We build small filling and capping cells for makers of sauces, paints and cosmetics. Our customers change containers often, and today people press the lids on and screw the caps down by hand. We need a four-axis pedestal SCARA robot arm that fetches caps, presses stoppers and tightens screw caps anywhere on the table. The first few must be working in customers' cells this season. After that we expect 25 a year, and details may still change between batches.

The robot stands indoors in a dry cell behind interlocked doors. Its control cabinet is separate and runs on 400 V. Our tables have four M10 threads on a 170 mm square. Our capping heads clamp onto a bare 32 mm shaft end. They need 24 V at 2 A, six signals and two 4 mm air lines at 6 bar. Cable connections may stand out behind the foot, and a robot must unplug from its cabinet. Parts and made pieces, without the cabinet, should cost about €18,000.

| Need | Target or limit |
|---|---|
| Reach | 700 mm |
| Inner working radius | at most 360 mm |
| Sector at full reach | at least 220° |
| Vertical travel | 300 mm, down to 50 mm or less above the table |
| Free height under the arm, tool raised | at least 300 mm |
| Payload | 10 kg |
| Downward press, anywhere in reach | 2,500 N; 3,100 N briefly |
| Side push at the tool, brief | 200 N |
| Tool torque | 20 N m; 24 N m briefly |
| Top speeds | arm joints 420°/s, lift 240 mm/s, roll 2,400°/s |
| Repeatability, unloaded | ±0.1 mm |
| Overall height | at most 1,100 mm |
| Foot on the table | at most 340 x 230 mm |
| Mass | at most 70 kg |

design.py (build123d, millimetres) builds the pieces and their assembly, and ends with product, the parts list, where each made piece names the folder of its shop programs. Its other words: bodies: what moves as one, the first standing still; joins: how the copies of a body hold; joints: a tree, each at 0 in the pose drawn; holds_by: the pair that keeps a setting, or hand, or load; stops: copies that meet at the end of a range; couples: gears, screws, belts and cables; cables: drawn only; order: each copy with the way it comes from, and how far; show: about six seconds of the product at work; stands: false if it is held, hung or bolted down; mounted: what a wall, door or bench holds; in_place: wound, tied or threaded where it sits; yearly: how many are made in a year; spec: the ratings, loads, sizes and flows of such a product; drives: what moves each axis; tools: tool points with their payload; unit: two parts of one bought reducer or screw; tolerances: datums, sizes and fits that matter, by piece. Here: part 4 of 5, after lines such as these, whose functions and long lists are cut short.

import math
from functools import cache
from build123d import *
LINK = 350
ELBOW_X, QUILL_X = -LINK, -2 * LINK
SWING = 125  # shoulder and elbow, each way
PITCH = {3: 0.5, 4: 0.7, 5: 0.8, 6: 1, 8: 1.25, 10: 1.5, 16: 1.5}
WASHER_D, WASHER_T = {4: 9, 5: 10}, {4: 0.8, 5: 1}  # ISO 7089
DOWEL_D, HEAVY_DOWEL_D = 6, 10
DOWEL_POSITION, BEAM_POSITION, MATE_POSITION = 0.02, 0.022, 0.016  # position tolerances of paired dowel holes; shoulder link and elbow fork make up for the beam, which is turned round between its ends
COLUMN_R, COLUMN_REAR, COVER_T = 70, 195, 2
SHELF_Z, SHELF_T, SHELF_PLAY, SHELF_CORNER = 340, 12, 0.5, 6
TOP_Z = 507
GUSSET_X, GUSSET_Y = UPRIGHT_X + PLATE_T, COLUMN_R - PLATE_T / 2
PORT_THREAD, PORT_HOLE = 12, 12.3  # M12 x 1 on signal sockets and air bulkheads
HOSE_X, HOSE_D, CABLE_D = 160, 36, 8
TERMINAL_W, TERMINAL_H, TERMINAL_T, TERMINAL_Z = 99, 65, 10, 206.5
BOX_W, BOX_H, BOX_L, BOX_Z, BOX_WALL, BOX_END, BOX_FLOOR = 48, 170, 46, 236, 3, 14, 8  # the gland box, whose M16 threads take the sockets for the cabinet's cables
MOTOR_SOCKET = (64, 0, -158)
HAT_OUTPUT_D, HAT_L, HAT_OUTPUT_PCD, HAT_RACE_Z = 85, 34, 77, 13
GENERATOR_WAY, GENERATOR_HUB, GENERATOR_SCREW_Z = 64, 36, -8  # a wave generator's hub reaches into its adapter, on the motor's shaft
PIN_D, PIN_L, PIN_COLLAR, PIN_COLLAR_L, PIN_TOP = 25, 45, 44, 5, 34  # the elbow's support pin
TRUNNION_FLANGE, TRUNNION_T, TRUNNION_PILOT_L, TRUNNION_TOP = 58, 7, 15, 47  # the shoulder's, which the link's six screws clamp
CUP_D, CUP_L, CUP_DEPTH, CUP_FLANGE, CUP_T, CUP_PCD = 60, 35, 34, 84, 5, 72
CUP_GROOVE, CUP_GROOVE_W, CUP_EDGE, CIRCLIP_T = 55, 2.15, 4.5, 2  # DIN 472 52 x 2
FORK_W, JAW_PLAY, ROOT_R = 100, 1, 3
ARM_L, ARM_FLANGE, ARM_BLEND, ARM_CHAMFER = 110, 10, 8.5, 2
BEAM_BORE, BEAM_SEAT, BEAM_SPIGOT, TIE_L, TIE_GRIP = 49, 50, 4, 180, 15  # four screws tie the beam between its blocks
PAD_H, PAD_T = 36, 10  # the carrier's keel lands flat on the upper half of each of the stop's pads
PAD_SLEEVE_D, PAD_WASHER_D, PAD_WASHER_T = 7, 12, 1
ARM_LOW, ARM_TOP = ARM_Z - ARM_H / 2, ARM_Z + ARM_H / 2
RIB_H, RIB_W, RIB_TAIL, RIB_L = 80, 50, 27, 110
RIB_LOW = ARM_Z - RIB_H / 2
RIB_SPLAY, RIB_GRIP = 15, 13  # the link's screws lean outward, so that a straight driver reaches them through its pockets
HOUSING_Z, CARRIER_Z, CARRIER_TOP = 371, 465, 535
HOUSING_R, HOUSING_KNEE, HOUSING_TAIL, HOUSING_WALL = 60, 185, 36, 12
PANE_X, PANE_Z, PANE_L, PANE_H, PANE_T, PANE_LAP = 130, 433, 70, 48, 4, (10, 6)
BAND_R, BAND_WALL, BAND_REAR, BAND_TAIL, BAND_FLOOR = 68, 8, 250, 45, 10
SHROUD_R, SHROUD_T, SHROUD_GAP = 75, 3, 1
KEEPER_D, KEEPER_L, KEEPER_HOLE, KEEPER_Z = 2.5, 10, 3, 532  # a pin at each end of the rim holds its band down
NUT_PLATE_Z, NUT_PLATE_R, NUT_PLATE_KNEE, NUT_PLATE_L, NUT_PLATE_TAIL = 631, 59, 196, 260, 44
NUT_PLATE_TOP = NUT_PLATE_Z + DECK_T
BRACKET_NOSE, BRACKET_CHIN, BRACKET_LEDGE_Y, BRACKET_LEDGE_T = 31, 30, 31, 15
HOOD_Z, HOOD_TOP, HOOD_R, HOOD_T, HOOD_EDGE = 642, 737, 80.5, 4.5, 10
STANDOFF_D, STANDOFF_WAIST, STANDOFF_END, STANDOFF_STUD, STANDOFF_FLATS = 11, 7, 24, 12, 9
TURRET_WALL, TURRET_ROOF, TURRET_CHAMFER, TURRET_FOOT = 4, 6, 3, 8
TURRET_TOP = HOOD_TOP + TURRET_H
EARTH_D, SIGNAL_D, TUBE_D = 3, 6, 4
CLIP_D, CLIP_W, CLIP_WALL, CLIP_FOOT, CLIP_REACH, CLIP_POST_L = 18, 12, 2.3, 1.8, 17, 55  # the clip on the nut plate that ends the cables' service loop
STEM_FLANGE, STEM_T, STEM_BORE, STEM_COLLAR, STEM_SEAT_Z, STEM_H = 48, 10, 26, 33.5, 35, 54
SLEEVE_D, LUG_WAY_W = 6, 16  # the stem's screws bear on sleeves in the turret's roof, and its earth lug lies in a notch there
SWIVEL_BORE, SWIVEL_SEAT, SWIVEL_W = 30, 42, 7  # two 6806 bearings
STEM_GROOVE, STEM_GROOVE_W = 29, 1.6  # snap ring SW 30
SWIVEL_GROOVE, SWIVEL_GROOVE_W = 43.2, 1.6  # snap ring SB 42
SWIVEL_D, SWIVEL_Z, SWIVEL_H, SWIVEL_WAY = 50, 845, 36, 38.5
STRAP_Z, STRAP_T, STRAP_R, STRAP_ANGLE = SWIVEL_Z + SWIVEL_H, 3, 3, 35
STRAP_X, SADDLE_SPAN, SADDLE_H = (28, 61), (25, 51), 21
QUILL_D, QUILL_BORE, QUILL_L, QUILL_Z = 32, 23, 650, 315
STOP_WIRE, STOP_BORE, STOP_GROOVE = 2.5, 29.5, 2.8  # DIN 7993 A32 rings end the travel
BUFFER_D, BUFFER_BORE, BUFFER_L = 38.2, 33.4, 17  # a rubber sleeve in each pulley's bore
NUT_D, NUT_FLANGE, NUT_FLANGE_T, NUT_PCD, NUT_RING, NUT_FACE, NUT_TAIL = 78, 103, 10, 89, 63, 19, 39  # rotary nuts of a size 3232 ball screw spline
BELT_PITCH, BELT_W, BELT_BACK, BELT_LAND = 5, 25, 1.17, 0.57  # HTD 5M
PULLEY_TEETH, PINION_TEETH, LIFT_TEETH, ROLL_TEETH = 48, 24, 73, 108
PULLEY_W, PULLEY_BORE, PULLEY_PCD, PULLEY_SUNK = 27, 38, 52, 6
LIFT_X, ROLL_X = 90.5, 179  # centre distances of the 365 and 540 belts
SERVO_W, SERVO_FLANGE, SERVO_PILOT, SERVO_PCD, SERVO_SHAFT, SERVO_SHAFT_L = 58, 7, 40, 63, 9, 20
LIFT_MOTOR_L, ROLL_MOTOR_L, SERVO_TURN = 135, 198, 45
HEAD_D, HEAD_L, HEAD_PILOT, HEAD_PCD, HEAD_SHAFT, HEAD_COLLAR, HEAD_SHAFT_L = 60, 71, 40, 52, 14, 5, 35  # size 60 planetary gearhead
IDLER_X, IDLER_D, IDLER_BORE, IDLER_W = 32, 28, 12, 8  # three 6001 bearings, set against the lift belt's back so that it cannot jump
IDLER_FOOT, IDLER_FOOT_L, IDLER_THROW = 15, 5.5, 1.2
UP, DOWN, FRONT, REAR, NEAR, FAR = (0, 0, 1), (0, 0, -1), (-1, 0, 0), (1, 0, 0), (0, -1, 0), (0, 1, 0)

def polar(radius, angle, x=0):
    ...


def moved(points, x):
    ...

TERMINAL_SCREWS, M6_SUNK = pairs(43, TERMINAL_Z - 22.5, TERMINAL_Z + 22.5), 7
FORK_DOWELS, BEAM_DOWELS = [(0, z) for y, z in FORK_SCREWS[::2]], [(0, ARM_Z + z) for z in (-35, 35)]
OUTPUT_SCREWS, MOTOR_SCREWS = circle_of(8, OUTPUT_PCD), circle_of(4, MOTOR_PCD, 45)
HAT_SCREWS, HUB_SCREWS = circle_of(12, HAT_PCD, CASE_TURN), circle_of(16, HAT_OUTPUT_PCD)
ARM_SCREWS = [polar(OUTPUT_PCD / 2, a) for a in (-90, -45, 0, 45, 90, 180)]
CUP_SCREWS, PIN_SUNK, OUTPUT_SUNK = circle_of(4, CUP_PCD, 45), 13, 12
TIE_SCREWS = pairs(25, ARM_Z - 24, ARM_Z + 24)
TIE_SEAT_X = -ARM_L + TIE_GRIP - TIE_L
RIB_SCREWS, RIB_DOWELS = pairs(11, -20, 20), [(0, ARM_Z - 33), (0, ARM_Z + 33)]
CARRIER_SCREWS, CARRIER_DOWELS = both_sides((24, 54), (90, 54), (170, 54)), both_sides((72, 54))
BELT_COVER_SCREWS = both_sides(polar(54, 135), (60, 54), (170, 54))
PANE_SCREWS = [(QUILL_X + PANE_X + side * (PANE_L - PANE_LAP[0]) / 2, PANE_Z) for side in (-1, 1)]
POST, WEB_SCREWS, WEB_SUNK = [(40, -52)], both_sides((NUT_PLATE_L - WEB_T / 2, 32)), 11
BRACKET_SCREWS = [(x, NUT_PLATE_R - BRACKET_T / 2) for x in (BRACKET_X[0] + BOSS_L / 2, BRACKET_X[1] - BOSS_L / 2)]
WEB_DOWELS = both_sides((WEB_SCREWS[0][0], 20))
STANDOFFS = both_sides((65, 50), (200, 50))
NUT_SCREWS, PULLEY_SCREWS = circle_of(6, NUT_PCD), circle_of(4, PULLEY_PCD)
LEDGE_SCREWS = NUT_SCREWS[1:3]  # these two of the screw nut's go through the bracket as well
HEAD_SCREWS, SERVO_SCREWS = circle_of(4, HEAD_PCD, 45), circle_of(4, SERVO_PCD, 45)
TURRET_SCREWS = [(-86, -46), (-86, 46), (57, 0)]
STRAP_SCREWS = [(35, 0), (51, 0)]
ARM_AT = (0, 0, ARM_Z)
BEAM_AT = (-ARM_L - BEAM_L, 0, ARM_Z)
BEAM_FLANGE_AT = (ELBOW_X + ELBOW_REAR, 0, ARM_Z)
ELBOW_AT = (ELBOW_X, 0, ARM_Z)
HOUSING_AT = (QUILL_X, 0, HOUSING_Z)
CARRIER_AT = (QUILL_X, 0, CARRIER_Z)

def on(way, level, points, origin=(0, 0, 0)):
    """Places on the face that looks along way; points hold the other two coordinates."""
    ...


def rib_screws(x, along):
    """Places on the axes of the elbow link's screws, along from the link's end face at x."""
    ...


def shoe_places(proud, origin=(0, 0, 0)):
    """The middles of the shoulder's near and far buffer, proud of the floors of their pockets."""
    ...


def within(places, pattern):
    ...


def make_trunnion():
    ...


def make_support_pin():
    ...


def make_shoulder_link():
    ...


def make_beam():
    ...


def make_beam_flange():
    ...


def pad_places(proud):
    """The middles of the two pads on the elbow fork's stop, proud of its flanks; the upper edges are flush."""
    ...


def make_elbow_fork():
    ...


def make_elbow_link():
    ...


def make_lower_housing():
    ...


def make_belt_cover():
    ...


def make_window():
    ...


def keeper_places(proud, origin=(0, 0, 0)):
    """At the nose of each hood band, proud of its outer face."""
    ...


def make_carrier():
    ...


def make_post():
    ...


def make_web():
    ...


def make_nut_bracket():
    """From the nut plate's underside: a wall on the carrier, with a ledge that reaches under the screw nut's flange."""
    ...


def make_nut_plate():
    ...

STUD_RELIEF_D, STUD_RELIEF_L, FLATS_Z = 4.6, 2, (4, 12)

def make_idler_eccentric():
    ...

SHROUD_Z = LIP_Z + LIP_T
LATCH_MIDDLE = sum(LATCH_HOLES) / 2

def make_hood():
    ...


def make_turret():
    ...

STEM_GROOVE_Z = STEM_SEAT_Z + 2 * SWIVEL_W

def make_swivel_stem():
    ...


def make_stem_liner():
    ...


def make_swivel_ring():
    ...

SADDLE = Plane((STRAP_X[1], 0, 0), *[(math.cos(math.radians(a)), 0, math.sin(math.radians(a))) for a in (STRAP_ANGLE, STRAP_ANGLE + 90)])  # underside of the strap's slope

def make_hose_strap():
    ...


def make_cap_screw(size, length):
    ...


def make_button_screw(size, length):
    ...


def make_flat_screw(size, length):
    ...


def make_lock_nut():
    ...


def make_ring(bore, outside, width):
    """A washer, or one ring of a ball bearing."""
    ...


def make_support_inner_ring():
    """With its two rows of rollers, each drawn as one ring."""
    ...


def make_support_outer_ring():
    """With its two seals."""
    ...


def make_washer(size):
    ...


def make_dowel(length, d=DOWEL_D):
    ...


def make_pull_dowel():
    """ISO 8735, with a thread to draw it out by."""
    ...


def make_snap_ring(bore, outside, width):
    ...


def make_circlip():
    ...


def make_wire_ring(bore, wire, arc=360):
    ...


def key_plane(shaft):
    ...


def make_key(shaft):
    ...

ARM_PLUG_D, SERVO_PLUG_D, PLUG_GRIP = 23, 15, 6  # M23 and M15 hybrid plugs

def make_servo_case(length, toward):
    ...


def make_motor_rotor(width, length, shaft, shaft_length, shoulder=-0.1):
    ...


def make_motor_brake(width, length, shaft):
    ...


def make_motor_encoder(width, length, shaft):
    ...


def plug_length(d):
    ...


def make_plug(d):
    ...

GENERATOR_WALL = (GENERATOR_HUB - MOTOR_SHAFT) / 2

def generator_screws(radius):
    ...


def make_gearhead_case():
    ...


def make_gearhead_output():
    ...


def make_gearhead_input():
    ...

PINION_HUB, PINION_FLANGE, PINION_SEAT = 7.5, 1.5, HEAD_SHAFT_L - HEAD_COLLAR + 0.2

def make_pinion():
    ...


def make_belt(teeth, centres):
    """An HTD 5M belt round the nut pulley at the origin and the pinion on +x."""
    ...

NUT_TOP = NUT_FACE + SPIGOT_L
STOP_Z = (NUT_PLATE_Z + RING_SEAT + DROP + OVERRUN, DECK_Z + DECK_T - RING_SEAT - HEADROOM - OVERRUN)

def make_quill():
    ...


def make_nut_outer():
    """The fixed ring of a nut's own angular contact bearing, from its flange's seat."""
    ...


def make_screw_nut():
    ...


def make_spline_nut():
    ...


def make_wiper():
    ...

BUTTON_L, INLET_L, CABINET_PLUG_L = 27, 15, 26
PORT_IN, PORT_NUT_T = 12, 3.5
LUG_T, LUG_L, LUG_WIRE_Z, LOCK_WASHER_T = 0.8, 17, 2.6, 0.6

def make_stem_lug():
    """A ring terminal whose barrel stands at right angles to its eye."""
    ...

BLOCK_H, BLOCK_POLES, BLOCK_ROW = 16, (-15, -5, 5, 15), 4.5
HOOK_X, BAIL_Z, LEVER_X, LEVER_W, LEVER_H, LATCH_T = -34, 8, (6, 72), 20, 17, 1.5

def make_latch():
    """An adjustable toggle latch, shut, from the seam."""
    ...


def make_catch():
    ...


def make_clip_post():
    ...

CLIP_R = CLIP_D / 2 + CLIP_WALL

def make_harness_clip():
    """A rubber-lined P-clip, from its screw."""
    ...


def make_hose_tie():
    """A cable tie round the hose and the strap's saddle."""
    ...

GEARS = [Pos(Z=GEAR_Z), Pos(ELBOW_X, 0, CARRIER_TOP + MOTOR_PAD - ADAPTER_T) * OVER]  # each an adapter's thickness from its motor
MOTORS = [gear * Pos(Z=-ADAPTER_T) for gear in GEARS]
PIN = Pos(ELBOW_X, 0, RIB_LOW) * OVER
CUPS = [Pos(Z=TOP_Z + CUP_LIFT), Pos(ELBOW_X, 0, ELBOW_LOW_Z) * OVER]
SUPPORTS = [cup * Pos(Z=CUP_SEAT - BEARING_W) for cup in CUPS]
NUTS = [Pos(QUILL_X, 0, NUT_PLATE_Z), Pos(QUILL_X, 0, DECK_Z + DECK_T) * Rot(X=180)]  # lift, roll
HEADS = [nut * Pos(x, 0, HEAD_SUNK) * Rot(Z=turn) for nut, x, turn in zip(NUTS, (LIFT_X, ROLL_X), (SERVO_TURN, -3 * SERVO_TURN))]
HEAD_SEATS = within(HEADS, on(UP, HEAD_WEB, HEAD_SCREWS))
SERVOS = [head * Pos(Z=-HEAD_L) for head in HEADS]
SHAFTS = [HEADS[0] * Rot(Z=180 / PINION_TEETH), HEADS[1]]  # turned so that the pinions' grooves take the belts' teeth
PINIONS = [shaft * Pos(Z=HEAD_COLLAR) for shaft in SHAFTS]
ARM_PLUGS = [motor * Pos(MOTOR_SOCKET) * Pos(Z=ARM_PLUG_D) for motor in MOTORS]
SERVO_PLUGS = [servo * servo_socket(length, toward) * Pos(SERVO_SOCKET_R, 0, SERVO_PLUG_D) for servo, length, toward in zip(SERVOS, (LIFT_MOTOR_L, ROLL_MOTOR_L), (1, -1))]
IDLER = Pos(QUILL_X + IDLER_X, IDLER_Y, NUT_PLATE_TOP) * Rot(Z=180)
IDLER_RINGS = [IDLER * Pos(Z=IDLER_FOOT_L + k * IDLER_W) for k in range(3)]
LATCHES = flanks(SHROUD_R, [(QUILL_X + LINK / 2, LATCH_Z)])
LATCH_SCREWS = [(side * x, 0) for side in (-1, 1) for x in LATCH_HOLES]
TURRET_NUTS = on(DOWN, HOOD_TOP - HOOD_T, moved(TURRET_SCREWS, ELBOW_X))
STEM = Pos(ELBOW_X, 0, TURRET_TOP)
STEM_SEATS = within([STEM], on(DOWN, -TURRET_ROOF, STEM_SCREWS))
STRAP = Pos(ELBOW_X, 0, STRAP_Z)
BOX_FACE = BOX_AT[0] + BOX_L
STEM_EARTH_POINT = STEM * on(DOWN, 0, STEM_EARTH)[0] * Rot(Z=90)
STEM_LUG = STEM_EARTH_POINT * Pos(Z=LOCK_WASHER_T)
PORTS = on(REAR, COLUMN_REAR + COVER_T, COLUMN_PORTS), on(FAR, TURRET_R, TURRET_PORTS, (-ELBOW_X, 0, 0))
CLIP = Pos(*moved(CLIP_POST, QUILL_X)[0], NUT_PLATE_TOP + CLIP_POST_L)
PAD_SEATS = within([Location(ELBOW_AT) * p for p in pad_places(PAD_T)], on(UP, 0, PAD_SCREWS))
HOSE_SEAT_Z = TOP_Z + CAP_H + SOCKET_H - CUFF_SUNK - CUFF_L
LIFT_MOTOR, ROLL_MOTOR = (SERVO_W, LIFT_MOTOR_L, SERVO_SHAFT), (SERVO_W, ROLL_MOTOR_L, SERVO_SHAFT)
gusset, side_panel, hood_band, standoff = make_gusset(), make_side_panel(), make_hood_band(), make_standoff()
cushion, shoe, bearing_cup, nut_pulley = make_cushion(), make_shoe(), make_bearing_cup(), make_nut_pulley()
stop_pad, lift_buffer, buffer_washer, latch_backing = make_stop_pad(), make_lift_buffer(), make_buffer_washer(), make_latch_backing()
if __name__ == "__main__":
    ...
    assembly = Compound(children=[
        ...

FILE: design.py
        *[p * make_plug(ARM_PLUG_D) for p in ARM_PLUGS],  # Arm motor plug
        Location((0, 0, ARM_TOP)) * make_trunnion(),  # Trunnion-1
        PIN * make_support_pin(),  # Support pin-1
        PIN * Pos(Z=PIN_TOP - PIN_SUNK) * make_cap_screw(8, 80),  # Pin screw-1
        *[p * make_support_inner_ring() for p in SUPPORTS],  # Support bearing inner ring
        *[p * make_support_outer_ring() for p in SUPPORTS],  # Support bearing outer ring
        *[p * Pos(Z=-CUP_GROOVE_W) * make_circlip() for p in SUPPORTS],  # Cup circlip
        *[p * bearing_cup for p in CUPS],  # Bearing cup
        *[p * make_flat_screw(4, 12) for p in within(CUPS, on(UP, CUP_T, CUP_SCREWS))],  # Cup screw
        Location(ARM_AT) * make_shoulder_link(),  # Shoulder link-1
        *[p * make_cap_screw(8, 120) for p in on(UP, ARM_TOP + TRUNNION_T, ARM_SCREWS)],  # Shoulder link screw
        Location(BEAM_AT) * make_beam(),  # Beam-1
        Location(BEAM_FLANGE_AT) * make_beam_flange(),  # Beam flange-1
        *[p * make_dowel(30, HEAVY_DOWEL_D) for p in on(REAR, -ARM_L - 15, BEAM_DOWELS)],  # Beam dowel
        *[p * make_dowel(40, HEAVY_DOWEL_D) for p in on(REAR, BEAM_FLANGE_AT[0] - 15.5, BEAM_DOWELS)],  # Elbow dowel
        Location(ELBOW_AT) * make_elbow_fork(),  # Elbow fork-1
        *[p * make_cap_screw(10, TIE_L) for p in on(FRONT, TIE_SEAT_X, TIE_SCREWS)],  # Tie screw
        *[Location(ELBOW_AT) * p * stop_pad for p in pad_places(0)],  # Stop pad
        *[p * Pos(Z=-PAD_T) * make_ring(4.3, PAD_SLEEVE_D, PAD_T) for p in PAD_SEATS],  # Pad sleeve
        *[p * make_ring(4.3, PAD_WASHER_D, PAD_WASHER_T) for p in PAD_SEATS],  # Pad washer
        *[p * Pos(Z=PAD_WASHER_T) * make_button_screw(4, 16) for p in PAD_SEATS],  # Pad screw
        *[p * make_cap_screw(8, 22) for p in on(DOWN, RIB_LOW + RIB_H + JAW_PLAY + OUTPUT_SUNK, moved(OUTPUT_SCREWS, ELBOW_X))],  # Elbow output screw
        Location(CARRIER_AT) * make_carrier(),  # Carrier-1
        Location(HOUSING_AT) * make_lower_housing(),  # Lower housing-1
        Location(ELBOW_AT) * make_elbow_link(),  # Elbow link-1
        *[p * make_dowel(20) for p in on(REAR, ELBOW_X - RIB_L - 10, RIB_DOWELS)],  # Elbow link dowel
        *[Pos(ELBOW_AT) * p * make_cap_screw(8, 25) for p in rib_screws(-RIB_L, RIB_GRIP)],  # Elbow link screw
        *[p * make_pull_dowel() for p in on(UP, CARRIER_Z - 10, moved(CARRIER_DOWELS, QUILL_X))],  # Carrier dowel
        *[p * make_cap_screw(6, 20) for p in on(UP, CARRIER_Z + BAND_FLOOR, moved(CARRIER_SCREWS, QUILL_X))],  # Carrier screw
        Location((QUILL_X, 0, HOUSING_Z - COVER_T)) * make_belt_cover(),  # Belt cover-1
        *[p * make_button_screw(4, 8) for p in on(DOWN, HOUSING_Z - COVER_T, moved(BELT_COVER_SCREWS, QUILL_X))],  # Belt cover screw
        on(NEAR, -HOUSING_R, [(QUILL_X + PANE_X, PANE_Z)])[0] * make_window(),  # Window-1
        *[p * make_button_screw(4, 10) for p in on(NEAR, -HOUSING_R - PANE_T, PANE_SCREWS)],  # Window screw
        on(UP, CARRIER_Z + BAND_FLOOR, moved(POST, QUILL_X))[0] * make_post(),  # Post-1
        on(DOWN, CARRIER_Z, moved(POST, QUILL_X))[0] * make_flat_screw(6, 20),  # Post foot screw-1
        on(UP, NUT_PLATE_TOP - M6_SUNK, moved(POST, QUILL_X))[0] * make_cap_screw(6, 20),  # Post head screw-1
        NUTS[0] * make_nut_bracket(),  # Nut bracket-1
        *[p * make_cap_screw(6, 110) for p in on(UP, NUT_PLATE_TOP - WEB_SUNK, moved(BRACKET_SCREWS, QUILL_X))],  # Bracket screw
        *[NUTS[0] * p * make_cap_screw(6, 40) for p in on(DOWN, -NUT_FLANGE_T - BRACKET_LEDGE_T, LEDGE_SCREWS)],  # Ledge screw
        Location((QUILL_X + WEB_SCREWS[0][0], 0, CARRIER_TOP)) * make_web(),  # Web-1
        *[p * make_cap_screw(6, 110) for p in on(UP, NUT_PLATE_TOP - WEB_SUNK, moved(WEB_SCREWS, QUILL_X))],  # Web screw
        *[p * make_dowel(20) for p in on(UP, CARRIER_TOP - 10, moved(WEB_DOWELS, QUILL_X))],  # Web dowel
        *[p * make_pull_dowel() for p in on(UP, NUT_PLATE_Z - 10, moved(WEB_DOWELS, QUILL_X))],  # Nut plate dowel
        NUTS[0] * make_nut_plate(),  # Nut plate-1
        Location((QUILL_X, 0, QUILL_Z)) * make_quill(),  # Quill-1
        *[Location((QUILL_X, 0, z)) * make_wire_ring(STOP_BORE, STOP_WIRE, 345) for z in STOP_Z],  # Stop ring
        *[p * make_nut_outer() for p in NUTS],  # Nut bearing
        NUTS[0] * make_screw_nut(),  # Screw nut-1
        NUTS[1] * make_spline_nut(),  # Spline nut-1
        *[p * Pos(Z=-NUT_TAIL) * make_wiper() for p in NUTS],  # Nut wiper
        *[nut * p * make_cap_screw(6, 25) for nut, screws in zip(NUTS, (NUT_SCREWS[:1] + NUT_SCREWS[3:], NUT_SCREWS)) for p in on(DOWN, -NUT_FLANGE_T, screws)],  # Nut flange screw
        *[p * Pos(Z=NUT_FACE) * nut_pulley for p in NUTS],  # Nut pulley
        *[p * Pos(Z=NUT_TOP) * lift_buffer for p in NUTS],  # Lift buffer
        *[p * Pos(Z=NUT_TOP + BUFFER_L) * buffer_washer for p in NUTS],  # Buffer washer
        *[p * make_cap_screw(5, 30) for p in within(NUTS, on(UP, NUT_FACE + PULLEY_W - PULLEY_SUNK, PULLEY_SCREWS))],  # Pulley screw
        NUTS[0] * Pos(Z=NUT_FACE + (PULLEY_W - BELT_W) / 2) * make_belt(LIFT_TEETH, LIFT_X),  # Lift belt-1
        NUTS[1] * Pos(Z=NUT_FACE + (PULLEY_W - BELT_W) / 2) * make_belt(ROLL_TEETH, ROLL_X),  # Roll belt-1
        *[p * make_gearhead_case() for p in HEADS],  # Gearhead case
        *[p * make_gearhead_output() for p in SHAFTS],  # Gearhead output
        *[p * make_gearhead_input() for p in HEADS],  # Gearhead input
        *[p * make_washer(5) for p in HEAD_SEATS],  # Gearhead washer
        *[p * Pos(Z=WASHER_T[5]) * make_cap_screw(5, 16) for p in HEAD_SEATS],  # Gearhead screw
        *[p * key_plane(HEAD_SHAFT).location * make_key(HEAD_SHAFT) for p in SHAFTS],  # Pinion key
        *[p * make_pinion() for p in PINIONS],  # Pinion
        *[p * Pos(Z=PINION_SEAT) * make_ring(5.5, 18, 2) for p in PINIONS],  # Pinion washer
        *[p * Pos(Z=PINION_SEAT + 2) * make_cap_screw(5, 12) for p in PINIONS],  # Pinion screw
        SERVOS[0] * make_servo_case(LIFT_MOTOR_L, 1),  # Lift motor stator-1
        SERVOS[0] * make_motor_rotor(*LIFT_MOTOR, SERVO_SHAFT_L),  # Lift motor rotor-1
        SERVOS[0] * make_motor_brake(*LIFT_MOTOR),  # Lift motor brake-1
        SERVOS[0] * make_motor_encoder(*LIFT_MOTOR),  # Lift motor encoder-1
        SERVOS[1] * make_servo_case(ROLL_MOTOR_L, -1),  # Roll motor stator-1
        SERVOS[1] * make_motor_rotor(*ROLL_MOTOR, SERVO_SHAFT_L),  # Roll motor rotor-1
        SERVOS[1] * make_motor_brake(*ROLL_MOTOR),  # Roll motor brake-1
        SERVOS[1] * make_motor_encoder(*ROLL_MOTOR),  # Roll motor encoder-1
        *[p * key_plane(SERVO_SHAFT).location * make_key(SERVO_SHAFT) for p in SERVOS],  # Servo key
        *[p * make_cap_screw(5, 16) for p in within(SERVOS, on(DOWN, -SERVO_FLANGE, SERVO_SCREWS))],  # Servo screw
        *[p * make_plug(SERVO_PLUG_D) for p in SERVO_PLUGS],  # Servo plug
        IDLER * make_idler_eccentric(),  # Idler eccentric-1
        *[p * make_ring(IDLER_BORE, 17.1, IDLER_W) for p in IDLER_RINGS],  # Idler inner ring
        *[p * make_ring(17.7, IDLER_D, IDLER_W) for p in IDLER_RINGS],  # Idler outer ring
        IDLER_RINGS[-1] * Pos(IDLER_THROW, 0, IDLER_W) * make_ring(5.3, 15, 1.2),  # Idler washer-1
        IDLER_RINGS[-1] * Pos(IDLER_THROW, 0, IDLER_W + 1.2) * make_cap_screw(5, 45),  # Idler screw-1
        *[p * standoff for p in on(UP, NUT_PLATE_TOP, moved(STANDOFFS, QUILL_X))],  # Standoff
        *[Location((x, 0, SHROUD_Z), (0, 0, turn)) * hood_band for x, turn in ((QUILL_X, 0), (ELBOW_X, 180))],  # Hood band
        *[p * make_latch() for p in LATCHES],  # Toggle latch
        *[p * make_catch() for p in LATCHES],  # Catch plate
        *[p * make_button_screw(4, 8) for p in within(LATCHES, on(UP, LATCH_T, LATCH_SCREWS))],  # Latch screw
        *[p * latch_backing for p in within(LATCHES, on(DOWN, -SHROUD_T, [(-LATCH_MIDDLE, 0), (LATCH_MIDDLE, 0)]))],  # Latch backing
        *[p * make_ring(1.5, KEEPER_D, KEEPER_L) for p in keeper_places(-KEEPER_L)],  # Band pin
        Location((QUILL_X, 0, HOOD_Z)) * make_hood(),  # Hood-1
        *[p * make_flat_screw(6, 16) for p in on(UP, HOOD_TOP, moved(STANDOFFS, QUILL_X))],  # Hood screw
        Location((ELBOW_X, 0, HOOD_TOP)) * make_turret(),  # Turret-1
        *[p * make_cap_screw(4, 20) for p in on(UP, HOOD_TOP + TURRET_FOOT, moved(TURRET_SCREWS, ELBOW_X))],  # Turret screw
        *[p * make_washer(4) for p in TURRET_NUTS],  # Turret washer
        *[p * Pos(Z=WASHER_T[4]) * make_lock_nut() for p in TURRET_NUTS],  # Turret nut
        CLIP * Pos(Z=-CLIP_POST_L) * make_clip_post(),  # Clip post-1
        CLIP * make_harness_clip(),  # Harness clip-1
        CLIP * Pos(Z=CLIP_FOOT) * make_cap_screw(5, 10),  # Clip screw-1

        STEM * make_swivel_stem(),  # Swivel stem-1
        *[p * Pos(Z=-TURRET_ROOF) * make_ring(4.3, SLEEVE_D, TURRET_ROOF) for p in STEM_SEATS],  # Stem sleeve
        *[p * make_washer(4) for p in STEM_SEATS],  # Stem washer
        *[p * Pos(Z=WASHER_T[4]) * make_cap_screw(4, 16) for p in STEM_SEATS],  # Stem screw
        STEM_EARTH_POINT * make_ring(4.3, 8, LOCK_WASHER_T),  # Stem lock washer-1
        STEM_LUG * make_stem_lug(),  # Stem lug-1
        STEM_LUG * Pos(Z=LUG_T) * make_cap_screw(4, 8),  # Stem earth screw-1
        STEM * Pos(Z=STEM_H) * make_stem_liner(),  # Stem liner-1
        *[STEM * Pos(Z=STEM_SEAT_Z + k * SWIVEL_W) * make_ring(SWIVEL_BORE, 35.7, SWIVEL_W) for k in (0, 1)],  # Swivel bearing inner ring
        *[STEM * Pos(Z=STEM_SEAT_Z + k * SWIVEL_W) * make_ring(36.3, SWIVEL_SEAT, SWIVEL_W) for k in (0, 1)],  # Swivel bearing outer ring
        STEM * Pos(Z=STEM_GROOVE_Z + 0.05) * make_snap_ring(STEM_GROOVE, STEM_GROOVE + 4.6, 1.5),  # Stem snap ring-1
        STEM * Pos(Z=STEM_GROOVE_Z + 0.05) * make_snap_ring(SWIVEL_GROOVE - 4.6, SWIVEL_GROOVE, 1.5),  # Swivel snap ring-1
        Location((ELBOW_X, 0, SWIVEL_Z)) * make_swivel_ring(),  # Swivel ring-1
        STRAP * make_hose_strap(),  # Hose strap-1
        *[STRAP * p * make_button_screw(5, 10) for p in on(UP, STRAP_T, STRAP_SCREWS)],  # Strap screw
        STRAP * Plane(SADDLE.from_local_coords((sum(SADDLE_SPAN) / 2, 0, 0)), FAR, SADDLE.x_dir).location * make_hose_tie(),  # Hose tie-1
    ])


# ---------------------------------------------------------------- the product
RED, GREY, DARK = "#a01414 paint", "#b9bbb8 paint", "#33363a paint"
ALU, SHEET, STEEL, ALLOY, STAINLESS = "aluminium 6061-T6", "aluminium 5052-H32", "steel C45", "alloy steel 42CrMo4", "stainless steel 303"


def made(name, material=ALU, finish="#c6c8c4 anodised aluminium", **more):
    return {name: {"folder": name.lower().replace(" ", "_"), "material": material, "finish": finish, **more}}


def standard(part, *names, **more):
    return {name: {"bought": part, **more} for name in names}


def red(part, *names):
    # Only the head or end carries the paint
    return standard(part, *names, material="steel", finish=RED)


def unit(name, part, material, finish, grams, **more):
    return {name: {"bought": part, "material": material, "finish": finish, "grams": grams, **more}}


def threads(places, size, depth, male=False, pitch=None):
    return [{"male": male, "d": size, "pitch": pitch or PITCH[size], "from": tuple(p.position), "to": tuple((p * Pos(Z=-depth)).position)} for p in places]


def servo(name, part, grams, socket, plug_d):
    stator, rotor, brake, encoder = grams
    return {**unit(f"{name} stator", part, "aluminium", DARK, stator, threads=threads([socket], plug_d, PLUG_GRIP, True, 1)),
            **unit(f"{name} rotor", part, "steel", "bright steel", rotor),
            **unit(f"{name} brake", part, "steel", "blackened steel", brake),
            **unit(f"{name} encoder", part, "pc", "black plastic", encoder)}


def dowelled(places, position=DOWEL_POSITION):
    """The tolerances of the dowel holes whose mouths lie at places."""
    return {"features": [{"at": tuple((p * Pos(Z=-DOWEL_D / 2)).position), "size": "H7", "position": position} for p in places]}


def copies(name, last, first=1):
    return [f"{name}-{k}" for k in range(first, last + 1)]


def nth(k, *names):
    return [f"{name}-{k}" for name in names]


def put(what, way, travel=60):
    return {"put": [what] if isinstance(what, str) else what, "from": way, "travel": travel}


def first(what):
    return {"put": [what] if isinstance(what, str) else what}


def group(name, steps, way, travel):
    return [{"group": name, "steps": steps}, put("@" + name, way, travel)]


def both_flanks(name, count):
    return [put(copies(name, count // 2), NEAR, 20), put(copies(name, count, count // 2 + 1), FAR, 20)]


def way_of(place, local=UP):
    return tuple(round(c, 4) for c in (place * Pos(local)).position - place.position)


def motor_group(name, k, *more):
    return {"group": f"{name} {k}", "steps": [first(nth(k, *[f"{name} {part}" for part in ("stator", "rotor", "brake", "encoder")])), *more]}


def motor_steps(name, key, place, screws, way):
    return [motor_group(name, 1, put(key, way_of(place, REAR), 20)), put(f"@{name} 1", way, 250), put(screws, way, 200)]


def arm_motor_group(k, *more):
    """Each arm motor takes its seal and its key on the bench."""
    return motor_group("Arm motor", k, put(f"Input seal-{k}", way_of(MOTORS[k - 1])), put(f"Arm motor key-{k}", way_of(MOTORS[k - 1], REAR), 20), *more)


def generator_steps(name, k, travel):
    """What goes in along the axes of a wave generator's set screws."""
    return [put(copy, way_of(GEARS[k - 1] * place), travel) for copy, place in zip(copies(name, 2 * k, 2 * k - 1), generator_screws(0))]


def cup_steps(k, way):
    back = tuple(-c for c in way)
    cup = [first(f"Bearing cup-{k}"), put(nth(k, "Support bearing inner ring", "Support bearing outer ring"), back, 30), put(f"Cup circlip-{k}", back, 10)]
    return [*group(f"cup {k}", cup, way, 60), put(copies("Cup screw", 4 * k, 4 * k - 3), way, 20)]


def shoe_steps(k):
    way = way_of(shoe_places(0)[k - 1])
    return [put(f"Cushion-{k}", way, 150), put(f"Shoe-{k}", way, 150), put(copies("Shoe screw", 2 * k, 2 * k - 1), way, 150)]


def port_steps(k, way):
    """A signal socket and two air bulkheads from outside, and their nuts from inside."""
    return [put([f"Signal socket-{k}", *copies("Air bulkhead", 2 * k, 2 * k - 1)], way, 30), put(copies("Port nut", 3 * k, 3 * k - 2), tuple(-c for c in way), 20)]


def belt_drive_steps(k, nut, screws, belt, way, back):
    """A nut and a gearhead from one side of their plate, pulleys and belt from the other; the belt slides on together with its flanged pinion."""
    loop = [first(belt), {"put": [f"Pinion-{k}"], "path": [(-LIFT_X, 0, 0), tuple(50 * c for c in way)]}]
    head = [first(nth(k, "Gearhead case", "Gearhead output", "Gearhead input")), put(f"Pinion key-{k}", way_of(SHAFTS[k - 1], REAR), 20)]
    return [put([f"Nut bearing-{k}", nut, f"Nut wiper-{k}"], back, 260), put(screws, back, 240),
            *group(f"gearhead {k}", head, back, 260), put(copies("Gearhead washer", 4 * k, 4 * k - 3), way), put(copies("Gearhead screw", 4 * k, 4 * k - 3), way),
            put(f"Nut pulley-{k}", way), put(copies("Pulley screw", 4 * k, 4 * k - 3), way), put(f"Lift buffer-{k}", way, 30), put(f"Buffer washer-{k}", way, 20),
            *group(f"belt {k}", loop, way, 60), put(f"Pinion washer-{k}", way, 30), put(f"Pinion screw-{k}", way, 40)]


def tail_of(place, d):
    """Where the cable leaves a plug."""
    return tuple((place * Pos(Z=plug_length(d) - PLUG_GRIP)).position)


ARM_SERVO = "servo motor 100 mm, 400 V, 4.9 N m, 8000 rpm, with 24 V brake of 2.5 N m and 17 bit multiturn absolute encoder"
LIFT_SERVO = "servo motor 58 mm, 400 V, 0.8 N m, 9000 rpm, with 24 V brake and 17 bit multiturn absolute encoder"
ROLL_SERVO = "servo motor 58 mm, 400 V, 1.2 N m, 8000 rpm, with 24 V brake and 17 bit multiturn absolute encoder"
HAT_WAVE = "strain wave reducer, hat type unit 25 with crossed roller bearing of 35.8 kN static, 80 to 1, 82 N m rated, 178 N m peak, 332 N m in an emergency"
PLANETARY = "planetary gearbox 60, 10 to 1, 15 N m, 1500 N across its shaft"
SPINDLE = "ball screw spline 32 x 32, bore 23, 650 long, with two rotary nuts"
SUPPORT_BEARING = "sealed spherical roller bearing BS2-2205-2RS, 25 x 52 x 23, 44 kN static"
SWIVEL_BEARING = "sealed deep groove ball bearing 6806-2RS, 30 x 42 x 7"

HOSE_BEND, HOSE_TOP, HOSE_CREST = 220, 972.5, -60
HOSE_END = STRAP * Pos(SADDLE.from_local_coords((13, 0, STRAP_T + HOSE_D / 2)))
HOSE_GRIP = STRAP * Pos(SADDLE.from_local_coords((SADDLE_SPAN[1] + 5, 0, STRAP_T + HOSE_D / 2)))
HOSE_WAY = tuple(-SADDLE.x_dir)
HOSE_RIM = [["swivel", tuple(HOSE_END.position + SADDLE.x_dir * back), HOSE_WAY] for back in (8, 0)]  # the sleeve on its open end


def pose(shoulder, elbow, **more):
    """The arm's angles, and the swivel's: the hose keeps it pointing at the socket on the column."""
    x, y = polar(LINK, shoulder, HOSE_X)
    return {"shoulder": shoulder, "elbow": elbow, "swivel": round(math.degrees(math.atan2(y, x))) - shoulder - elbow, **more}


SWIVEL_SWING = -pose(SWING, SWING)["swivel"]


ARCH = [["base", (HOSE_X, 0, HOSE_SEAT_Z), UP], ["base", (HOSE_X, 0, HOSE_TOP - HOSE_BEND), UP], ["inner arm", (HOSE_CREST, 0, HOSE_TOP), FRONT],
        *[["swivel", tuple(p.position), HOSE_WAY] for p in (HOSE_GRIP, HOSE_END)]]


def on_arm(*points):
    """Points of a cable on the outer arm, each as x from the elbow's axis, y, z and its direction."""
    return [["outer arm", (ELBOW_X + x, y, z), way] for x, y, z, way in points]


# The cables lie loose from the column to the clip, 1.5 m, so the swivel's turn twists them by 100 degrees a metre. A free coil in the turret
# winds and unwinds with it, and pays out when the hood is lifted off.
STEM_BEND, CLIP_EYE = 28, (CLIP * Pos(0, -CLIP_REACH, CLIP_R)).position
STEM_WAY = [["swivel", tuple(HOSE_END.position + SADDLE.z_dir * 3.5), (-1, 0, -0.3)], ["swivel", (ELBOW_X + STEM_BEND, 0, STRAP_Z + STEM_BEND - 1), FRONT],
            *on_arm((0, 0, STRAP_Z - 1, DOWN), (0, 0, TURRET_TOP - TURRET_ROOF - 5, DOWN))]
COIL = on_arm((-14, -27, 786, (-0.47, -0.88, 0)), (-42, -43, 786, FRONT), (-82, -1, 782, (0, 1, -0.1)), (-42, 42, 776, (1, 0, -0.1)), (-2, 42, 772, (1, 0, -0.1)),
              (38, 2, 765, (0, -1, -0.1)), (-2, -36, 758, (-1, 0, -0.15)), (-58, -18, 736, (-0.75, 0.35, -0.55)))
CLIP_WAY = [["outer arm", tuple(CLIP_EYE + Vector(side * CLIP_W / 2, 0, 0)), FRONT] for side in (1, -1)]
HARNESS = [["base", (HOSE_X, 0, SHELF_Z - 5), UP], *ARCH[:-1], *STEM_WAY, *COIL, *CLIP_WAY]


def strand(radius, angle):
    """One cable of the harness, which keeps its place in the bundle from the column to the clip."""
    offset, before, through = Vector(*polar(radius, angle)), Vector(UP), []
    for body, at, way in HARNESS:
        ahead = Vector(way).normalized()
        offset, before = offset - (before + ahead) * (offset.dot(ahead) / (1 + before.dot(ahead))), ahead
        through.append([body, tuple(Vector(at) + offset), way])
    return through


def feed(inlet):
    """From the back of a socket in the gland box."""
    return [["base", (BOX_FACE - x, *inlet), FRONT] for x in (2, 40)]


def cabinet_lead(inlet):
    return [["base", (BOX_FACE + x, *inlet), FRONT] for x in (86, INLET_L + CABINET_PLUG_L - 10)]


def riser(radius, angle, z):
    """Where a lead takes its place in the bundle, inside the column."""
    return ["base", (*polar(radius, angle, HOSE_X), z), UP]


def tool_line(k, d, finish, radius, angle, before=(), after=()):
    """From a port behind the column, with the harness through hose and stem, to the same port on the turret."""
    start, end = (tuple((places[k] * Pos(Z=-PORT_IN)).position) for places in PORTS)
    shared = [riser(radius, angle, TOP_Z - 25), *strand(radius, angle)[1:-len(COIL + CLIP_WAY)]]
    return {"d": d, "finish": finish, "through": [["base", start, FRONT], *before, *shared, *after, ["outer arm", end, FAR]]}


def terminal(pole, row):
    """Straight into one clamp of the terminal block."""
    return [["base", (GUSSET_X + TERMINAL_T + BLOCK_H + x, BLOCK_POLES[pole], TERMINAL_Z + row * BLOCK_ROW), FRONT] for x in (14, -2)]


def barrel(body, lug, way):
    """Where a lead leaves (1) or enters (-1) its lug."""
    return [body, tuple((lug * Pos(LUG_L, 0, LUG_WIRE_Z)).position), way_of(lug, (way, 0, 0))]


def round_cable(*through):
    return {"d": CABLE_D, "finish": "#4a4a4a rubber", "through": list(through)}


def earth_lead(*through):
    return {"d": EARTH_D, "finish": "#9bb52a rubber", "through": list(through)}


LIFT_PLUG, ROLL_PLUG = (tail_of(p, SERVO_PLUG_D) for p in SERVO_PLUGS)
SHOULDER_PLUG, ELBOW_PLUG = (tail_of(p, ARM_PLUG_D) for p in ARM_PLUGS)

product = {
    "name": "Pedestal SCARA robot, four axes, 700 mm reach",
    "yearly": 25,
    "stands": False,
    "mounted": ["Base plate-1"],
    "pieces": {
        **made("Base plate"), **made("Upright", finish="#7a746e anodised aluminium"), **made("Gusset", finish="#7a746e anodised aluminium"),
        **made("Terminal plate"), **made("Shelf"), **made("Rear plate"), **made("Shear plate"), **made("Top plate"), **made("Gland box"), **made("Hose socket"),
        **made("Port plate", SHEET), **made("Rear panel", SHEET), **made("Belt cover", SHEET),
        **made("Cap", "PA12", GREY), **made("Turret", "PA12", "#9aa2b8 paint"),
        **made("Side panel", "PC", "clear"), **made("Column cover", "PC", "clear"), **made("Hood band", "PC", "clear"),
        **made("Hood", "PC", "clear"), **made("Window", "acrylic", "clear"),
        **made("Shoulder fork"), **made("Gear ring"), **made("Gear housing"), **made("Motor adapter"), **made("Bearing cup"),
        **made("Output hub", STEEL, "blackened steel"), **made("Trunnion", ALLOY, "bright steel"), **made("Support pin", ALLOY, "bright steel"),
        **made("Shoulder link"), **made("Beam", "aluminium 6063-T6"), **made("Beam flange"), **made("Elbow fork", ALLOY, "blackened steel"), **made("Elbow link"),  # the fork from tempered stock of 800 MPa, for repeated presses
        **made("Lower housing"), **made("Carrier", finish="#6d6f5c anodised aluminium"), **made("Web"), **made("Nut bracket"),
        **made("Nut plate", finish="#9c2028 anodised aluminium"), **made("Swivel ring", finish="#9aa2b8 anodised aluminium"),
        **made("Post", STAINLESS, "stainless steel"), **made("Idler eccentric", STAINLESS, "stainless steel"), **made("Swivel stem", STAINLESS, "stainless steel"),
        **made("Standoff", STAINLESS, "stainless steel", threads=threads(on(UP, -STUD_RELIEF_L, [(0, 0)]), 6, STANDOFF_STUD - STUD_RELIEF_L, True)),
        **made("Hose strap", "stainless steel 304", "stainless steel"), **made("Latch backing", "stainless steel 304", "stainless steel"),
        **made("Shoe", "structural steel S355", "#c6c8c4 zinc steel"),
        **made("Cushion", "rubber NBR", "black rubber"), **made("Stop pad", "rubber NBR", "black rubber"), **made("Lift buffer", "rubber NBR", "black rubber"),  # all 90 Shore A
        **made("Buffer washer", STEEL, "blackened steel"), **made("Stem liner", "acetal (POM)", "#9a9a98 plastic"), **made("Elbow hub", STEEL, "#c6c8c4 zinc steel"),
        **servo("Arm motor", ARM_SERVO, (3200, 900, 500, 100), Pos(MOTOR_SOCKET) * Pos(Z=ARM_PLUG_D), ARM_PLUG_D),
        **servo("Lift motor", LIFT_SERVO, (800, 170, 170, 60), SERVOS[0].inverse() * SERVO_PLUGS[0], SERVO_PLUG_D),
        **servo("Roll motor", ROLL_SERVO, (1100, 270, 170, 60), SERVOS[1].inverse() * SERVO_PLUGS[1], SERVO_PLUG_D),
        **unit("Arm motor plug", "keyed hybrid motor plug M23, 630 V, 30 A", "brass", "nickel", 110, threads=threads([Location()], ARM_PLUG_D, PLUG_GRIP, pitch=1)),
        **unit("Servo plug", "keyed hybrid motor plug M15, 630 V, 14 A", "brass", "nickel", 35, threads=threads([Location()], SERVO_PLUG_D, PLUG_GRIP, pitch=1)),
        **unit("Base socket", "coded hybrid panel socket M15 for an M16 x 1.5 hole, 630 V, 14 A, earth contact first, clip-in insert", "brass", "blackened brass", 20,
               threads=threads([Location()], 16, BOX_FLOOR, True) + threads([Pos(Z=INLET_L)], SERVO_PLUG_D, PLUG_GRIP, True, 1)),
        **unit("Service socket", "keyed push-pull panel socket for an M16 x 1.5 hole, 3 poles and earth, 16 A, earth contact first", "brass", "blackened brass", 20,
               threads=threads([Location()], 16, BOX_FLOOR, True)),
        **unit("Cabinet plug", "coded hybrid cable plug M15, 630 V, 14 A, overmoulded", "pa6", "black plastic", 20, threads=threads([Location()], SERVO_PLUG_D, PLUG_GRIP, pitch=1)),
        **unit("Signal socket", "keyed panel socket M12, 8 poles, 30 V, 2 A", "brass", "nickel", 14, threads=threads([Location()], PORT_THREAD, PORT_IN, True, 1)),
        **unit("Air bulkhead", "push-in bulkhead union for 4 mm tube, M12 x 1, 10 bar", "brass", "nickel", 16, threads=threads([Location()], PORT_THREAD, PORT_IN, True, 1)),
        **unit("Port nut", "thin hexagon panel nut M12 x 1, 14 across flats", "brass", "nickel", 1.7, threads=threads([Pos(Z=PORT_NUT_T)], PORT_THREAD, PORT_NUT_T, pitch=1)),
        **unit("Shoulder gear case", HAT_WAVE, "steel", "grey steel", 640),
        **unit("Shoulder gear output", HAT_WAVE, "steel", "bright steel", 470, threads=threads(on(UP, HAT_L, HUB_SCREWS), 4, 10)),
        **unit("Shoulder wave generator", HAT_WAVE, "bearing steel", "bright steel", 400, threads=threads(generator_screws(GENERATOR_HUB / 2), 5, GENERATOR_WALL)),
        **unit("Gear case", HAT_WAVE, "steel", "grey steel", 640),
        **unit("Gear output", HAT_WAVE, "steel", "bright steel", 470, threads=threads(on(UP, HAT_L, HUB_SCREWS), 4, 10)),
        **unit("Wave generator", HAT_WAVE, "bearing steel", "bright steel", 300, threads=threads(generator_screws(GENERATOR_HUB / 2), 5, GENERATOR_WALL)),
        **unit("Input seal", "rotary shaft seal 25 x 40 x 7, type A, nbr", "rubber NBR", "black rubber", 8),
        **unit("Gearhead case", PLANETARY, "steel", "grey steel", 620, threads=threads(on(UP, 0, HEAD_SCREWS) + on(DOWN, -HEAD_L, SERVO_SCREWS), 5, 12)),
        **unit("Gearhead output", PLANETARY, "steel", "bright steel", 200, threads=threads(on(UP, HEAD_SHAFT_L, [(0, 0)]), 5, 12)),
        **unit("Gearhead input", PLANETARY, "steel", "bright steel", 80),
        **unit("Pinion", "timing pulley HTD 5M, 24 teeth, 25 mm belt, bore 14, keyway", "aluminium 6061", "aluminium", 70),
        **unit("Nut pulley", "timing pulley HTD 5M, 48 teeth, 25 mm belt, no flanges, supplied bored 38 H7 with 4 screw holes", "aluminium 6061", "aluminium", 205),
        **unit("Lift belt", "timing belt round-tooth 5 mm, 25 wide, endless, 365 long, 73 teeth", "rubber", "black rubber", 31, flexible=True),
        **unit("Roll belt", "timing belt round-tooth 5 mm, 25 wide, endless, 540 long, 108 teeth, polyurethane with steel cords, 1000 N working pull", "TPU", "black rubber", 62, flexible=True),
        **unit("Quill", SPINDLE, "bearing steel", "#6b6762 steel", 1950),
        **unit("Nut bearing", SPINDLE, "bearing steel", "grey steel", 550),
        **unit("Screw nut", SPINDLE, "bearing steel", "bright steel", 720, threads=threads(on(UP, NUT_FACE, PULLEY_SCREWS), 5, 12)),
        **unit("Spline nut", SPINDLE, "bearing steel", "bright steel", 740, threads=threads(on(UP, NUT_FACE, PULLEY_SCREWS), 5, 12)),
        **unit("Nut wiper", SPINDLE, "pa6", "#4f8a55 plastic", 15),
        **unit("Stop ring", "round wire snap ring DIN 7993 A32, on a shaft 32, wire 2.5", "spring steel", "blackened spring steel", 3.7),
        **unit("Cup circlip", "bore circlip DIN 472 52 x 2, groove 55 x 2.15", "spring steel", "blackened spring steel", 8.8, flexible=True),
        **unit("Stem snap ring", "snap ring for shafts SW 30 x 1.5", "spring steel", "blackened spring steel", 2.5, flexible=True),
        **unit("Swivel snap ring", "snap ring for bores SB 42 x 1.5", "spring steel", RED, 3.3, flexible=True),
        **unit("Support bearing inner ring", SUPPORT_BEARING, "bearing steel", "ground steel", 140),
        **unit("Support bearing outer ring", SUPPORT_BEARING, "bearing steel", "ground steel", 120),
        **unit("Swivel bearing inner ring", SWIVEL_BEARING, "bearing steel", "ground steel", 11),
        **unit("Swivel bearing outer ring", SWIVEL_BEARING, "bearing steel", "ground steel", 14),
        **unit("Arm motor key", "parallel key DIN6885 A 6 x 6 x 25, steel C45", STEEL, "bright steel", 6.7),
        **unit("Pinion key", "parallel key DIN6885 A 5 x 5 x 20, steel C45", STEEL, "bright steel", 3.7),
        **unit("Servo key", "parallel key DIN6885 A 3 x 3 x 12, steel C45", STEEL, "bright steel", 0.8),
        **unit("Pinion washer", "large washer ISO 7094 M5", "steel", "zinc steel", 3.6),
        **unit("Idler washer", "large washer ISO 7093 M5", "steel", "zinc steel", 1.5),
        **unit("Pad washer", "large washer ISO 7093 M4", "steel", "zinc steel", 0.8),
        **unit("Pad sleeve", "spacer sleeve 7 x 4.3 x 10", "brass", "nickel", 2),
        **unit("Toggle latch", "adjustable toggle latch 110 x 28, for padlock, 1000 N", "stainless steel", "stainless steel", 75),
        **unit("Catch plate", "catch plate for toggle latch 110", "stainless steel", "stainless steel", 12),
        **unit("Brake button", "lit push button 16 mm, momentary, 24 V DC 1 A, green LED 15 mA", "pc", "#18c018 plastic", 12, threads=threads([Location()], 16, 14, True)),
        **unit("Terminal block", "terminal block, 4 poles, 4 mm2, 400 V", "pa6", "grey plastic", 24),
        **unit("Earth lug", "crimp ring terminal DIN 46234, M5, 2.5 mm2", "copper", "tinned copper", 1.5),
        **unit("Stem lug", "crimp ring terminal, angled 90 degrees, M4, 2.5 mm2", "copper", "tinned copper", 1.5),
        **unit("Earth lock washer", "serrated lock washer DIN 6798 A 5.3", "spring steel", "zinc steel", 0.3),
        **unit("Stem lock washer", "serrated lock washer DIN 6798 A 4.3", "spring steel", "zinc steel", 0.15),
        **unit("Stem sleeve", "spacer sleeve 6 x 4.3 x 6", "brass", "nickel", 0.7),
        **unit("Hose cuff", "end sleeve for conduit, 36 mm", "pa6", "#555555 plastic", 17),
        **unit("Harness clip", "rubber-lined pipe clip DIN 3016-1, 18 x 12, M5", "steel", "zinc steel", 9),
        **unit("Clip post", "male-female hexagon standoff M5 x 55 + 8, 8 across flats, steel", "steel", "zinc steel", 23,
               threads=threads([Location()], 5, 8, True) + threads([Pos(Z=CLIP_POST_L)], 5, 12)),
        **unit("Band pin", "spring pin ISO 8752 2.5 x 10", "spring steel", "blackened spring steel", 0.2),
        **standard("dowel pin with extraction thread ISO 8735 6 x 20", "Carrier dowel", "Nut plate dowel", material="steel", finish="ground steel", grams=3.8),
        **standard("hardened dowel pin ISO 8734 10 x 30", "Beam dowel", "Shear plate dowel", material="steel", finish="ground steel", grams=18),
        **standard("hardened dowel pin ISO 8734 10 x 40", "Elbow dowel", material="steel", finish="ground steel", grams=24),
        **unit("Hose tie", "cable tie 4.8 x 200, nylon, 220 N", "pa6", "#707070 plastic", 1.3, flexible=True),
        **standard("BEARING 6001", "Idler inner ring", "Idler outer ring"),
        **standard("ORING 72x1.5", "Gear O-ring", "Motor O-ring"),
        **standard("ORING 66x1.5", "Hub O-ring"),
        **standard("ORING 92x1.5", "Housing O-ring"),
        **standard("ISO2338 6x20", "Foot dowel", "Fork dowel", "Elbow link dowel", "Web dowel"),
        **red("ISO2338 6x30", "Gusset dowel"),
        **standard("ISO10511 M4", "Turret nut"),
        **standard("ISO7089 M4", "Turret washer", "Stem washer"),
        **standard("ISO7089 M5", "Gearhead washer"),
        **red("ISO4026 M5x6", "Cuff screw"),
        **standard("ISO4026 M5x8", "Generator screw"),
        **red("ISO4026 M4x5", "Grease plug"),
        **standard("ISO4026 M8x8", "Filler plug"),
        **standard("ISO4762 M3x10", "Terminal block screw"),
        **standard("ISO4762 M4x8", "Stem earth screw"),
        **standard("ISO4762 M4x12", "Elbow hub screw, thread lock"),
        **standard("ISO4762 M4x16", "Stem screw", "Hub screw"),
        **standard("ISO4762 M4x20", "Turret screw"),
        **standard("ISO4762 M4x30", "Elbow gear screw"),
        **standard("ISO4762 M4x35", "Socket screw"),
        **standard("ISO4762 M4x40", "Shoulder gear screw"),
        **standard("ISO4762 M5x10", "Clip screw"),
        **standard("ISO4762 M5x12", "Pinion screw"),
        **standard("ISO4762 M5x16", "Gearhead screw", "Servo screw"),
        **red("ISO4762 M5x30", "Pulley screw"),
        **red("ISO4762 M5x35", "Cap screw"),
        **red("ISO4762 M5x45", "Idler screw"),
        **red("ISO4762 M6x20", "Terminal plate screw", "Gear ring screw", "Adapter screw", "Carrier screw", "Post head screw"),
        **red("ISO4762 M6x25", "Rear plate screw", "Nut flange screw"),
        **standard("ISO4762 M6x30", "Top plate screw"),
        **red("ISO4762 M6x40", "Ledge screw"),
        **red("ISO4762 M6x110", "Web screw", "Bracket screw"),
        **red("ISO4762 M8x20", "Elbow motor screw"),
        **red("ISO4762 M8x22", "Elbow output screw"),
        **red("ISO4762 M8x25", "Gusset screw", "Arm motor screw"),
        **standard("ISO4762 M8x25", "Elbow link screw"),
        **standard("ISO4762 M8x45", "Foot screw"),
        **standard("ISO4762 M8x80", "Pin screw"),
        **standard("ISO4762 M8x100", "Shear plate screw"),
        **standard("ISO4762 M8x120", "Shoulder link screw"),
        **red("ISO4762 M10x25", "Fork screw"),
        **standard("ISO4762 M10x30", "Yoke screw"),
        **red("ISO4762 M10x180", "Tie screw"),
        **standard("ISO7380 M4x8", "Port plate screw", "Gland box screw", "Belt cover screw", "Latch screw"),
        **standard("ISO7380 M4x10", "Window screw"),
        **standard("ISO7380 M4x16", "Pad screw"),
        **red("ISO7380 M5x8", "Side panel screw", "Cover screw", "Rear panel screw"),
        **red("ISO7380 M5x10", "Strap screw"),
        **standard("ISO7380 M5x12", "Arm earth screw"),
        **red("ISO7380 M5x20", "Earth screw"),
        **standard("ISO10642 M4x12", "Cup screw"),
        **standard("ISO10642 M4x20", "Shoe screw", finish="zinc steel"),
        **red("ISO10642 M6x16", "Hood screw"),
        **standard("ISO10642 M6x20", "Post foot screw"),
    },
    "bodies": {
        "base": ["Base plate-1"],
        "shoulder rotor": [*nth(1, "Arm motor rotor", "Arm motor key", "Shoulder wave generator"), *copies("Generator screw", 2)],
        "inner arm": [*nth(1, "Shoulder gear output", "Hub O-ring", "Output hub", "Shoulder link", "Trunnion", "Support bearing inner ring", "Beam", "Beam flange", "Elbow fork",
                           "Gear output", "Elbow hub", "Grease plug"),
                      *nth(2, "Hub O-ring", "Bearing cup", "Support bearing outer ring", "Cup circlip"), *copies("Cup screw", 8, 5),
                      *[copy for name, count in {
                          "Hub screw": 16, "Elbow hub screw, thread lock": 16, "Shoulder link screw": 6, "Beam dowel": 2, "Elbow dowel": 2, "Tie screw": 4, "Elbow output screw": 8,
                          "Stop pad": 2, "Pad sleeve": 4, "Pad washer": 4, "Pad screw": 4}.items() for copy in copies(name, count)]],
        "elbow rotor": [*nth(2, "Arm motor rotor", "Arm motor key"), "Wave generator-1", *copies("Generator screw", 4, 3)],
        "outer arm": [*nth(1, "Carrier", "Lower housing", "Elbow link", "Belt cover", "Window", "Web", "Nut plate", "Lift belt", "Roll belt", "Lift motor stator",
                           "Lift motor brake", "Lift motor encoder", "Roll motor stator", "Roll motor brake", "Roll motor encoder", "Idler eccentric", "Idler washer",
                           "Idler screw", "Hood", "Turret", "Swivel stem", "Stem snap ring", "Stem liner", "Stem lug", "Stem lock washer", "Stem earth screw", "Clip post",
                           "Harness clip", "Clip screw", "Gear case", "Support pin", "Pin screw", "Post", "Post foot screw", "Post head screw", "Nut bracket"),
                      *nth(2, "Housing O-ring", "Motor O-ring", "Input seal", "Arm motor stator", "Arm motor brake", "Arm motor encoder", "Arm motor plug", "Support bearing inner ring",
                           "Signal socket"), *copies("Air bulkhead", 4, 3), *copies("Port nut", 6, 4),
                      *copies("Earth lug", 4, 3), *copies("Earth lock washer", 6, 5),
                      *[copy for name, count in {
                          "Elbow gear screw": 12, "Elbow motor screw": 4, "Elbow link dowel": 2, "Elbow link screw": 4, "Carrier dowel": 2, "Carrier screw": 6, "Belt cover screw": 6, "Window screw": 2,
                          "Bracket screw": 2, "Ledge screw": 2, "Web screw": 2, "Nut bearing": 2, "Nut flange screw": 10, "Gearhead case": 2, "Gearhead screw": 8,
                          "Gearhead washer": 8, "Latch backing": 4, "Turret washer": 3, "Stem washer": 3, "Web dowel": 2, "Nut plate dowel": 2, "Arm earth screw": 2,
                          "Servo screw": 8, "Servo plug": 2, "Idler inner ring": 3, "Standoff": 4, "Hood band": 2, "Toggle latch": 2, "Catch plate": 2, "Latch screw": 8,
                          "Band pin": 2, "Hood screw": 4, "Turret screw": 3, "Turret nut": 3, "Stem sleeve": 3, "Stem screw": 3,
                          "Swivel bearing inner ring": 2}.items() for copy in copies(name, count)]],
        "spline nut": ["Spline nut-1", *nth(2, "Nut wiper", "Nut pulley", "Lift buffer", "Buffer washer"), *copies("Pulley screw", 8, 5)],
        "quill": ["Quill-1", *copies("Stop ring", 2)],
        "screw nut": [*nth(1, "Screw nut", "Nut wiper", "Nut pulley", "Lift buffer", "Buffer washer"), *copies("Pulley screw", 4)],
        "lift pinion": nth(1, "Gearhead output", "Pinion key", "Pinion", "Pinion washer", "Pinion screw"),
        "roll pinion": nth(2, "Gearhead output", "Pinion key", "Pinion", "Pinion washer", "Pinion screw"),
        "lift rotor": nth(1, "Lift motor rotor", "Servo key", "Gearhead input"),
        "roll rotor": ["Roll motor rotor-1", *nth(2, "Servo key", "Gearhead input")],
        **{f"idler {k}": [f"Idler outer ring-{k}"] for k in (1, 2, 3)},
        "swivel": [*nth(1, "Swivel ring", "Swivel snap ring", "Hose strap", "Hose tie"), *copies("Swivel bearing outer ring", 2), *copies("Strap screw", 2)],
    },
    "joins": [
        # The plain dowels are m6 in reamed H7 holes, with retaining compound, and the seals' rubber jackets are oversize; both are drawn at their nominal size
        *[[dowel, "Base plate-1", "press"] for dowel in copies("Foot dowel", 2)],
        *[[dowel, "Upright-1", "press"] for dowel in copies("Gusset dowel", 4)],
        *[[dowel, "Shear plate-1", "press"] for dowel in copies("Shear plate dowel", 2)],
        *[[dowel, "Lower housing-1", "press"] for dowel in copies("Carrier dowel", 2) + copies("Elbow link dowel", 2)],
        *[[pin, "Carrier-1", "press"] for pin in copies("Web dowel", 2) + copies("Band pin", 2)],
        *[[dowel, "Web-1", "press"] for dowel in copies("Nut plate dowel", 2)],
        *[[f"Input seal-{k}", f"Arm motor stator-{k}", "press"] for k in (1, 2)],
        *[[f"Lift buffer-{k}", f"Nut pulley-{k}", "press"] for k in (1, 2)], *[[f"Buffer washer-{k}", f"Lift buffer-{k}", "glue"] for k in (1, 2)],
        ["Stem liner-1", "Swivel stem-1", "press"],
        *[[f"Support bearing outer ring-{k}", f"Bearing cup-{k}", "press"] for k in (1, 2)],
        *[[f"Hood band-{k}", "Carrier-1", "rests"] for k in (1, 2)],  # they stand on its lip and its pins; the latches, set to 100 N, clamp them round its rim
        ["Nut wiper-1", "Screw nut-1", "press"], ["Nut wiper-2", "Spline nut-1", "press"],
        *[[ring, "Quill-1", "snap"] for ring in copies("Stop ring", 2)], ["Hose tie-1", "Hose strap-1", "tie"],
    ],
